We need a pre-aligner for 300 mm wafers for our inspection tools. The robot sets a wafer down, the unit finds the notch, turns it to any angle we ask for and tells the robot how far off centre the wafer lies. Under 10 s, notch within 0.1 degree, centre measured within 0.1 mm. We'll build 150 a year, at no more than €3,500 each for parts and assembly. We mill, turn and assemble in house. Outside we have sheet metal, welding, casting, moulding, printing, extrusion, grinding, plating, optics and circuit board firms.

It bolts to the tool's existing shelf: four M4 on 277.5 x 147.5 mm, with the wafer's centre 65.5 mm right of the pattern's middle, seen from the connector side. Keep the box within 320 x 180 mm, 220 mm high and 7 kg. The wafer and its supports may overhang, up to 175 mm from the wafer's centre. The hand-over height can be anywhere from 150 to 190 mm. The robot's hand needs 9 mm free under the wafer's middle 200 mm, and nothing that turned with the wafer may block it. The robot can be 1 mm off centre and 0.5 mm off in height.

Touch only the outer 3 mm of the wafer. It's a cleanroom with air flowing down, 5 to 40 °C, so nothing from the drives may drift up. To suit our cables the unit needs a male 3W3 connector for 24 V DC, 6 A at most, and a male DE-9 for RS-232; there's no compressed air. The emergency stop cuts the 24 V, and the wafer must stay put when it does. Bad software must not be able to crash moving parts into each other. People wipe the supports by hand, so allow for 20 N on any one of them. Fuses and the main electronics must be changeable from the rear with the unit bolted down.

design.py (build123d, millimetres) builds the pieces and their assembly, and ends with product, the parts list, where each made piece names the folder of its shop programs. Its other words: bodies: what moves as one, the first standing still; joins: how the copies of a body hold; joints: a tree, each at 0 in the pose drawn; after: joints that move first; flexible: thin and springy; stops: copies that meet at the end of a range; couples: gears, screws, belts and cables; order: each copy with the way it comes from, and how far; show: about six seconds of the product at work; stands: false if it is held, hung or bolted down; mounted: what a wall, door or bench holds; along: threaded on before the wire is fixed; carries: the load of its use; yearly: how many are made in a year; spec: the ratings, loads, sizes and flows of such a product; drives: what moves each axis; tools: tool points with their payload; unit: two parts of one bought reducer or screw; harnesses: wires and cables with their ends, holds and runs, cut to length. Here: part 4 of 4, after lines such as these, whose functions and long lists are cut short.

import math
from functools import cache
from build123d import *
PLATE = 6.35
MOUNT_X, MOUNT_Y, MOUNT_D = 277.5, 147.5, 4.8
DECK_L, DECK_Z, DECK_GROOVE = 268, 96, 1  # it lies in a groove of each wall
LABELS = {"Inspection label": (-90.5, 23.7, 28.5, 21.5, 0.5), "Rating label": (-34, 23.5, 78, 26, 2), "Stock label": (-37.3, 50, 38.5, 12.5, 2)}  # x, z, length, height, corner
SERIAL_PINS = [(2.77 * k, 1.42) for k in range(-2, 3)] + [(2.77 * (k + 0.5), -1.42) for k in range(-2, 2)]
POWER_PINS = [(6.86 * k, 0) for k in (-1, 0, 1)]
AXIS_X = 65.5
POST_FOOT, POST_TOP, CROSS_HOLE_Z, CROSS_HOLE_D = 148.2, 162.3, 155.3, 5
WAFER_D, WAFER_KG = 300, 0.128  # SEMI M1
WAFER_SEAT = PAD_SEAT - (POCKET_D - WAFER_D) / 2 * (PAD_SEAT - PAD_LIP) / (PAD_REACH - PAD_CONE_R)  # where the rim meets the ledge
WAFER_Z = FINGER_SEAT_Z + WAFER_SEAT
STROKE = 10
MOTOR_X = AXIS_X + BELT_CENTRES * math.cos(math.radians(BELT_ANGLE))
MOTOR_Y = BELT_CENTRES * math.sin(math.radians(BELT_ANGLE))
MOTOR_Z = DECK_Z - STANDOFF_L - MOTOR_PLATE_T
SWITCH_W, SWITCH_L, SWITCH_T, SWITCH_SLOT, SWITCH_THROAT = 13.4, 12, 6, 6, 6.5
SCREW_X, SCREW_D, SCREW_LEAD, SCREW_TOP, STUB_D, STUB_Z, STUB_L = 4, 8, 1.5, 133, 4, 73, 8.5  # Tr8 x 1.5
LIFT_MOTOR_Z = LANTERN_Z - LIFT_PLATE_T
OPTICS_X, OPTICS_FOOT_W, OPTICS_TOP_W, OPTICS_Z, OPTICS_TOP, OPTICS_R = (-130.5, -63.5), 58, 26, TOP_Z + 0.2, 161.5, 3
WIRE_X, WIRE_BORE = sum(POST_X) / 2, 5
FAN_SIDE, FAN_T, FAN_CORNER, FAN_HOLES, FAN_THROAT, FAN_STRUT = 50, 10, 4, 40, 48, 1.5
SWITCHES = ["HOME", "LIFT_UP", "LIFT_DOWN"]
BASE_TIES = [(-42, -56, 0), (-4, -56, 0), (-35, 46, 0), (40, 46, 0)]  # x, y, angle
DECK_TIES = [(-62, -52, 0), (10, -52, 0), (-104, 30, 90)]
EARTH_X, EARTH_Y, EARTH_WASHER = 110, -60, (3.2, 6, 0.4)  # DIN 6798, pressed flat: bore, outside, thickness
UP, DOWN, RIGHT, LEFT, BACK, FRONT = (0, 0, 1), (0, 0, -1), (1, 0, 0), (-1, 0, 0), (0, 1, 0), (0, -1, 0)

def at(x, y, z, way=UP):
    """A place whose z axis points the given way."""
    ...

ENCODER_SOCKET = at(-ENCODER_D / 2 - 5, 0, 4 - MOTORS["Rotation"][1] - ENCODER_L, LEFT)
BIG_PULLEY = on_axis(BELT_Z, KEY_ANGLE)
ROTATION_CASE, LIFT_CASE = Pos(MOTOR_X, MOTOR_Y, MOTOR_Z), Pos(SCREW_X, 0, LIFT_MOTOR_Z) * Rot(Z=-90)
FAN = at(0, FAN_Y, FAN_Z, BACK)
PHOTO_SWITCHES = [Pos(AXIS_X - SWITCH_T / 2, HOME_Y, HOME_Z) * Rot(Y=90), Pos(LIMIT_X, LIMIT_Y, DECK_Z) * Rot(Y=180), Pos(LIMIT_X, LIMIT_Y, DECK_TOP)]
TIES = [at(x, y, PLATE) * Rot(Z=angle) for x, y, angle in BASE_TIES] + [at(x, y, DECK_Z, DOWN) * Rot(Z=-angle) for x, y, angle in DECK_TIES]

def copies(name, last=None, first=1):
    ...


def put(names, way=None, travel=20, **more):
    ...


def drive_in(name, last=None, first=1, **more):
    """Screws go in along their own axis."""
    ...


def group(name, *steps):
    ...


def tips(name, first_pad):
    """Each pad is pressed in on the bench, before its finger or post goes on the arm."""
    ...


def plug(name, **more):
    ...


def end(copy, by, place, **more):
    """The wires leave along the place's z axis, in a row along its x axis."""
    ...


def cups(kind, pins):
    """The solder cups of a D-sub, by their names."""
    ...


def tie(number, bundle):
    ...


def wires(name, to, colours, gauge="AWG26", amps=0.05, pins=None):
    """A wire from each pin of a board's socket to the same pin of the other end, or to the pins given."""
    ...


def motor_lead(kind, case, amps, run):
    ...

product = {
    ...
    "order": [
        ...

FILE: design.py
        group("panel",
              put("Service panel-1"),
              put(["Fan case-1", "Fan impeller-1"], FRONT),
              drive_in("Fan screw"),
              put(copies("Fan nut", 4), FRONT)),
        group("lift motor",
              put(["Lift motor case-1", "Lift motor shaft-1"]),
              put("Lift motor plate-1", UP, 30),
              drive_in("Lift motor screw")),

        group("deck",
              put("Deck-1"),
              put(copies("Pedestal dowel", 2) + copies("Column dowel", 2), UP),
              put("Sensor pedestal-1", UP),
              drive_in("Pedestal screw"),
              put("@spindle", UP, 50),
              drive_in("Housing screw"),
              put("Spindle key-1", [round(v, 6) for v in Plane(BIG_PULLEY).x_dir]),
              group("pulley", put("Spindle pulley-1"), put("Home flag-1", UP), drive_in("Home flag screw")),
              put("@pulley", DOWN, 25),
              drive_in("Spindle pulley screw"),
              put(copies("Motor standoff", 4), DOWN),
              put("@rotation motor", DOWN, 30),
              put("Belt-1", in_place="wound"),  # endless: it is slipped over the motor pulley, and then onto the flangeless spindle pulley
              put(copies("Motor plate washer", 4), DOWN),
              drive_in("Motor plate screw"),
              put("@lantern", DOWN),
              drive_in("Lantern screw"),
              put(["Lead screw-1", "Lead nut-1"], UP, 40),
              put("Thrust nut-1", DOWN, 45),
              put("Coupling-1", DOWN, 40),
              put("@lift motor", path=[[0, 0, -10], [0, 100, 0]]),
              drive_in("Lift plate screw"),
              drive_in("Coupling screw"),
              put("@guide", DOWN, 100),
              drive_in("Column top screw"),
              put("Photo switch-3", UP),
              put("Photo switch-2", DOWN),
              drive_in("Limit switch screw"),
              put(copies("Limit switch nut", 2), DOWN),
              put("Lower stop-1", UP),
              put("Lift yoke-1", UP, 45),
              put("Lift sleeve-1", UP, 40),
              drive_in("Sleeve screw"),
              drive_in("Yoke screw"),  # with three gauge pins of 1 between sleeve and barrel, which are then drawn out
              drive_in("Lead nut screw"),
              put("Upper stop-1", UP),
              drive_in("Stop screw"),
              put("Home bracket-1", DOWN),
              drive_in("Bracket screw"),
              put("Photo switch-1", FRONT, 30),
              drive_in("Home switch screw"),
              put(copies("Board standoff", 6, 5), DOWN),
              group("lamp", put("Lamp board-1"), put("Lamp-1", UP)),
              put("@lamp", DOWN),
              drive_in("Lamp board screw"),
              put(copies("Tie mount", len(BASE_TIES + DECK_TIES), len(BASE_TIES) + 1), DOWN),
              drive_in("Tie mount screw", None, len(BASE_TIES) + 1)),
        put("@deck", path=[[0, 1.5 * DECK_GROOVE, 0], [0, 0, 140]]),
        drive_in("Column foot screw"),
        drive_in("Wall screw", 6, 4),
        put("Rear wall-1", BACK),
        drive_in("Wall screw", 12, 7),
        put("Cover-1", UP, 150),
        drive_in("Top cover screw"),
        drive_in("End cover screw"),
        group("lift carrier",
              put("Lift hub-1"),
              put(copies("Lift dowel", 3), UP),
              put(copies("Lift arm", 3), UP),
              drive_in("Lift arm screw"),
              *tips("Lift post", 4),
              drive_in("Lift post screw")),
        put("@lift carrier", UP),
        drive_in("Lift hub screw"),
        drive_in("Levelling screw"),
        group("rotor",
              put("Rotor hub-1"),
              put(copies("Rotor dowel", 3), UP),
              put(copies("Rotor arm", 3), UP),
              drive_in("Rotor arm screw"),
              *tips("Rotor finger", 1),
              drive_in("Finger screw")),
        put("@rotor", UP, 30),
        drive_in("Rotor hub screw"),
        group("sensor",
              put("Optics housing-1"),
              put(copies("Pedestal dowel", 4, 3), DOWN),
              put(copies("Post dowel", 2), UP),
              put("Aperture bar-1", UP),
              drive_in("Aperture screw"),
              put("Window-1", UP),
              put("Sensor post-1", UP),
              drive_in("Post screw"),
              group("lens", put("Lens holder-1"), put("Lens-1", UP)),
              put("@lens", DOWN),
              drive_in("Lens holder screw"),
              put("Head plate-1", UP),
              drive_in("Head plate screw"),
              put("Cable bush-1", UP),
              group("detector", put("CCD board-1"), put("CCD-1", DOWN)),
              put("@detector", UP),
              drive_in("CCD board screw"),
              put("Head cap-1", UP),
              drive_in("Head cap screw")),
        put("@sensor", UP, 60),
        put(copies("Optics screw"), path=[[0, 0, 26], [0, 70, 0]]),
        put("@panel", BACK, 30),
        drive_in("Panel screw"),
        put([f"{name}-1" for name in LABELS], FRONT),
    ],
    "harnesses": [
        {"name": "Supply", "after": "Earth screw-1",
         "ends": {"inlet": cups("Power", {"A1": POWER_PINS[0], "A3": POWER_PINS[2]}), "supply": plug("supply")},
         "runs": [["inlet", 110, [74, -20, 50], "supply"]],
         "wires": wires("supply", None, "red black", "AWG18", 2, ["inlet.A1", "inlet.A3"])},
        {"name": "Earth", "after": "Earth screw-1",
         "ends": {"inlet": cups("Power", {"A2": POWER_PINS[1]}), "stud": {"on": "Earth screw-1", "by": "ring M3", "at": [EARTH_X, EARTH_Y, PLATE], "out": BACK, "row": UP}},
         "runs": [["inlet", 75, [96, -38, 30], "stud"]],
         "wires": [["PE", "inlet.A2", "stud.1", "AWG18 green-yellow"]]},
        {"name": "Link", "after": "Earth screw-1",
         "ends": {**{name: plug(name) for name in ("drive link", "controller link", "serial")}, "port": cups("Serial", {str(pin): SERIAL_PINS[pin - 1] for pin in (2, 3, 5)})},
         "holds": {"left": tie(1, 4.7), "right": tie(2, 4.7)},
         "runs": [["drive link", 110, [44, -20, 42], [34, -50, 32], "right"], ["port", 60, [30, -54, 36], "right"], ["right", 40, "left"],
                  ["left", 125, [-62, -36, 30], [-62, 6, 44], "controller link"], ["left", 85, [-56, -30, 30], "serial"]],
         "wires": wires("drive link", "controller link", "red black orange yellow green blue violet grey white brown pink turquoise", amps=0.3)
                  + wires("serial", None, "white green black", pins=["port.2", "port.3", "port.5"])},
        {"name": "Switches", "after": f"Tie mount screw-{len(TIES)}",
         "ends": {"switches": plug("switches", after="@deck"),
                  **{name: end(f"Photo switch-{k}", "lead", place * at(0, -SWITCH_L, SWITCH_T / 2, FRONT), pitch=1.27) for k, (name, place) in enumerate(zip(SWITCHES, PHOTO_SWITCHES), 1)}},
         "holds": {"left": tie(5, 3.7), "right": tie(6, 2.2)},
         "runs": [["HOME", 85, [68, -57, 72], [58, -55, 63], "right", 74, "left"], ["LIFT_DOWN", 55, [-25, -48, 99], "left"], ["LIFT_UP", 45, [-30, -44, 89], "left"],
                  ["left", 135, [-92, -40, 70], [-103, 10, 48], "switches"]],
         "wires": wires("switches", None, "brown black blue " * len(SWITCHES), pins=[f"{name}.{pin}" for name in SWITCHES for pin in (1, 2, 3)])},
        motor_lead("Rotation", ROTATION_CASE, 1.2, [85, [74, 36, 29], [78, 4, 38]]),
        motor_lead("Lift", LIFT_CASE, 0.8, [90, [18, 33, 26], [28, 6, 38]]),
        {"name": "Encoder", "after": "@deck",
         "ends": {"encoder": plug("encoder"), "motor": end("Rotation motor case-1", "JST PH 5", ROTATION_CASE * ENCODER_SOCKET)},
         "holds": {"left": tie(3, 3.2), "right": tie(4, 3.2)},
         "runs": [{"via": ["motor", 45, "right", 77, "left", 60, [-56, 52, 34], "encoder"], "cover": "twisted"}],
         "wires": wires("encoder", "motor", "black violet blue red yellow")},
        {"name": "Lamp", "after": "@deck",
         "ends": {name: plug(name) for name in ("lamp switch", "lamp")},
         "runs": [{"via": ["lamp", 80, "lamp switch"], "cover": "twisted"}],
         "wires": wires("lamp switch", "lamp", "red white")},
        {"name": "Fan", "after": "@sensor",
         "ends": {"fan": plug("fan", keyed="by the length of its lead"), "motor": end("Fan case-1", "lead", FAN * at(FAN_SIDE / 2, 12, FAN_T / 2, RIGHT), pitch=1.27)},
         "runs": [{"via": ["motor", 110, [54, 62, 44], [40, 46, 46], "fan"], "cover": "twisted"}],  # with the slack to unplug it behind the panel
         "wires": wires("fan", "motor", "black red yellow", amps=0.06)},
        {"name": "Sensor", "after": "CCD-1",  # soldered to the board, threaded down the post, and then given its plug
         "ends": {"ccd": plug("ccd", out=DOWN), "video": plug("video", after="@sensor", fitted_in_place=True)},
         "holds": {"bore": {"by": "glue", "on": "Optics housing-1", "at": [WIRE_X, 0, OPTICS_Z + 2], "along": DOWN, "after": "Head cap-1"},
                   "deck": {**tie(7, 2.5), "after": "@sensor"}},
         "runs": [{"via": ["ccd", 50, "bore"], "cover": "sleeve"}, ["bore", 105, [WIRE_X, 0, DECK_Z], [-112, 18, 82], "deck", 80, [-96, 56, 62], "video"]],
         "wires": wires("video", "ccd", "red yellow green black white black", "AWG28 PTFE")},
    ],
    "show": [
        {"move": {"rotation": 45}, "seconds": 0.4},  # the rotor parks, and the robot lays a wafer on it
        {"move": {"rotation": 405, "fan": 3600}, "seconds": 1.6, "steady": True},
        {"move": {"rotation": 455}, "seconds": 0.6},  # the notch goes to its angle
        {"move": {"lift": STROKE}, "seconds": 0.8},  # the lift holds the wafer
        {"move": {"rotation": 385}, "seconds": 0.6},  # the empty rotor turns out of the robot's way
        {"move": {"lift": 0}, "seconds": 0.8},  # the wafer is back on the rotor
        {"move": {"rotation": 745, "fan": 7200}, "seconds": 1.6, "steady": True},  # one whole turn checks the notch, and measures the offset at which the robot takes the wafer
    ],
    "spec": {
        "size": [None, None, 199],
        "grams": 6000,
        "wafer": WAFER_D, "volts": 24, "watts": 20, "rpm": 60, "range_c": [5, 40],
        # each pocket is three pads on one circle, not a closed ring
        "mates": [["Wafer pad-1", "wafer pocket 300", [AXIS_X, 0, WAFER_Z], UP],
                  ["Wafer pad-4", "wafer pocket 300", [AXIS_X, 0, POST_TOP + WAFER_SEAT], UP],
                  ["Motor plate-1", "NEMA 17 mount", [MOTOR_X, MOTOR_Y, MOTOR_Z], DOWN],
                  ["Lift motor plate-1", "NEMA 14 mount", [SCREW_X, 0, LIFT_MOTOR_Z], DOWN],
                  ["Serial connector-1", "D-sub 9"], ["Power connector-1", "D-sub 3W3"],
                  ["Base plate-1", f"holes {MOUNT_X} x {MOUNT_Y}"]],
    },
}
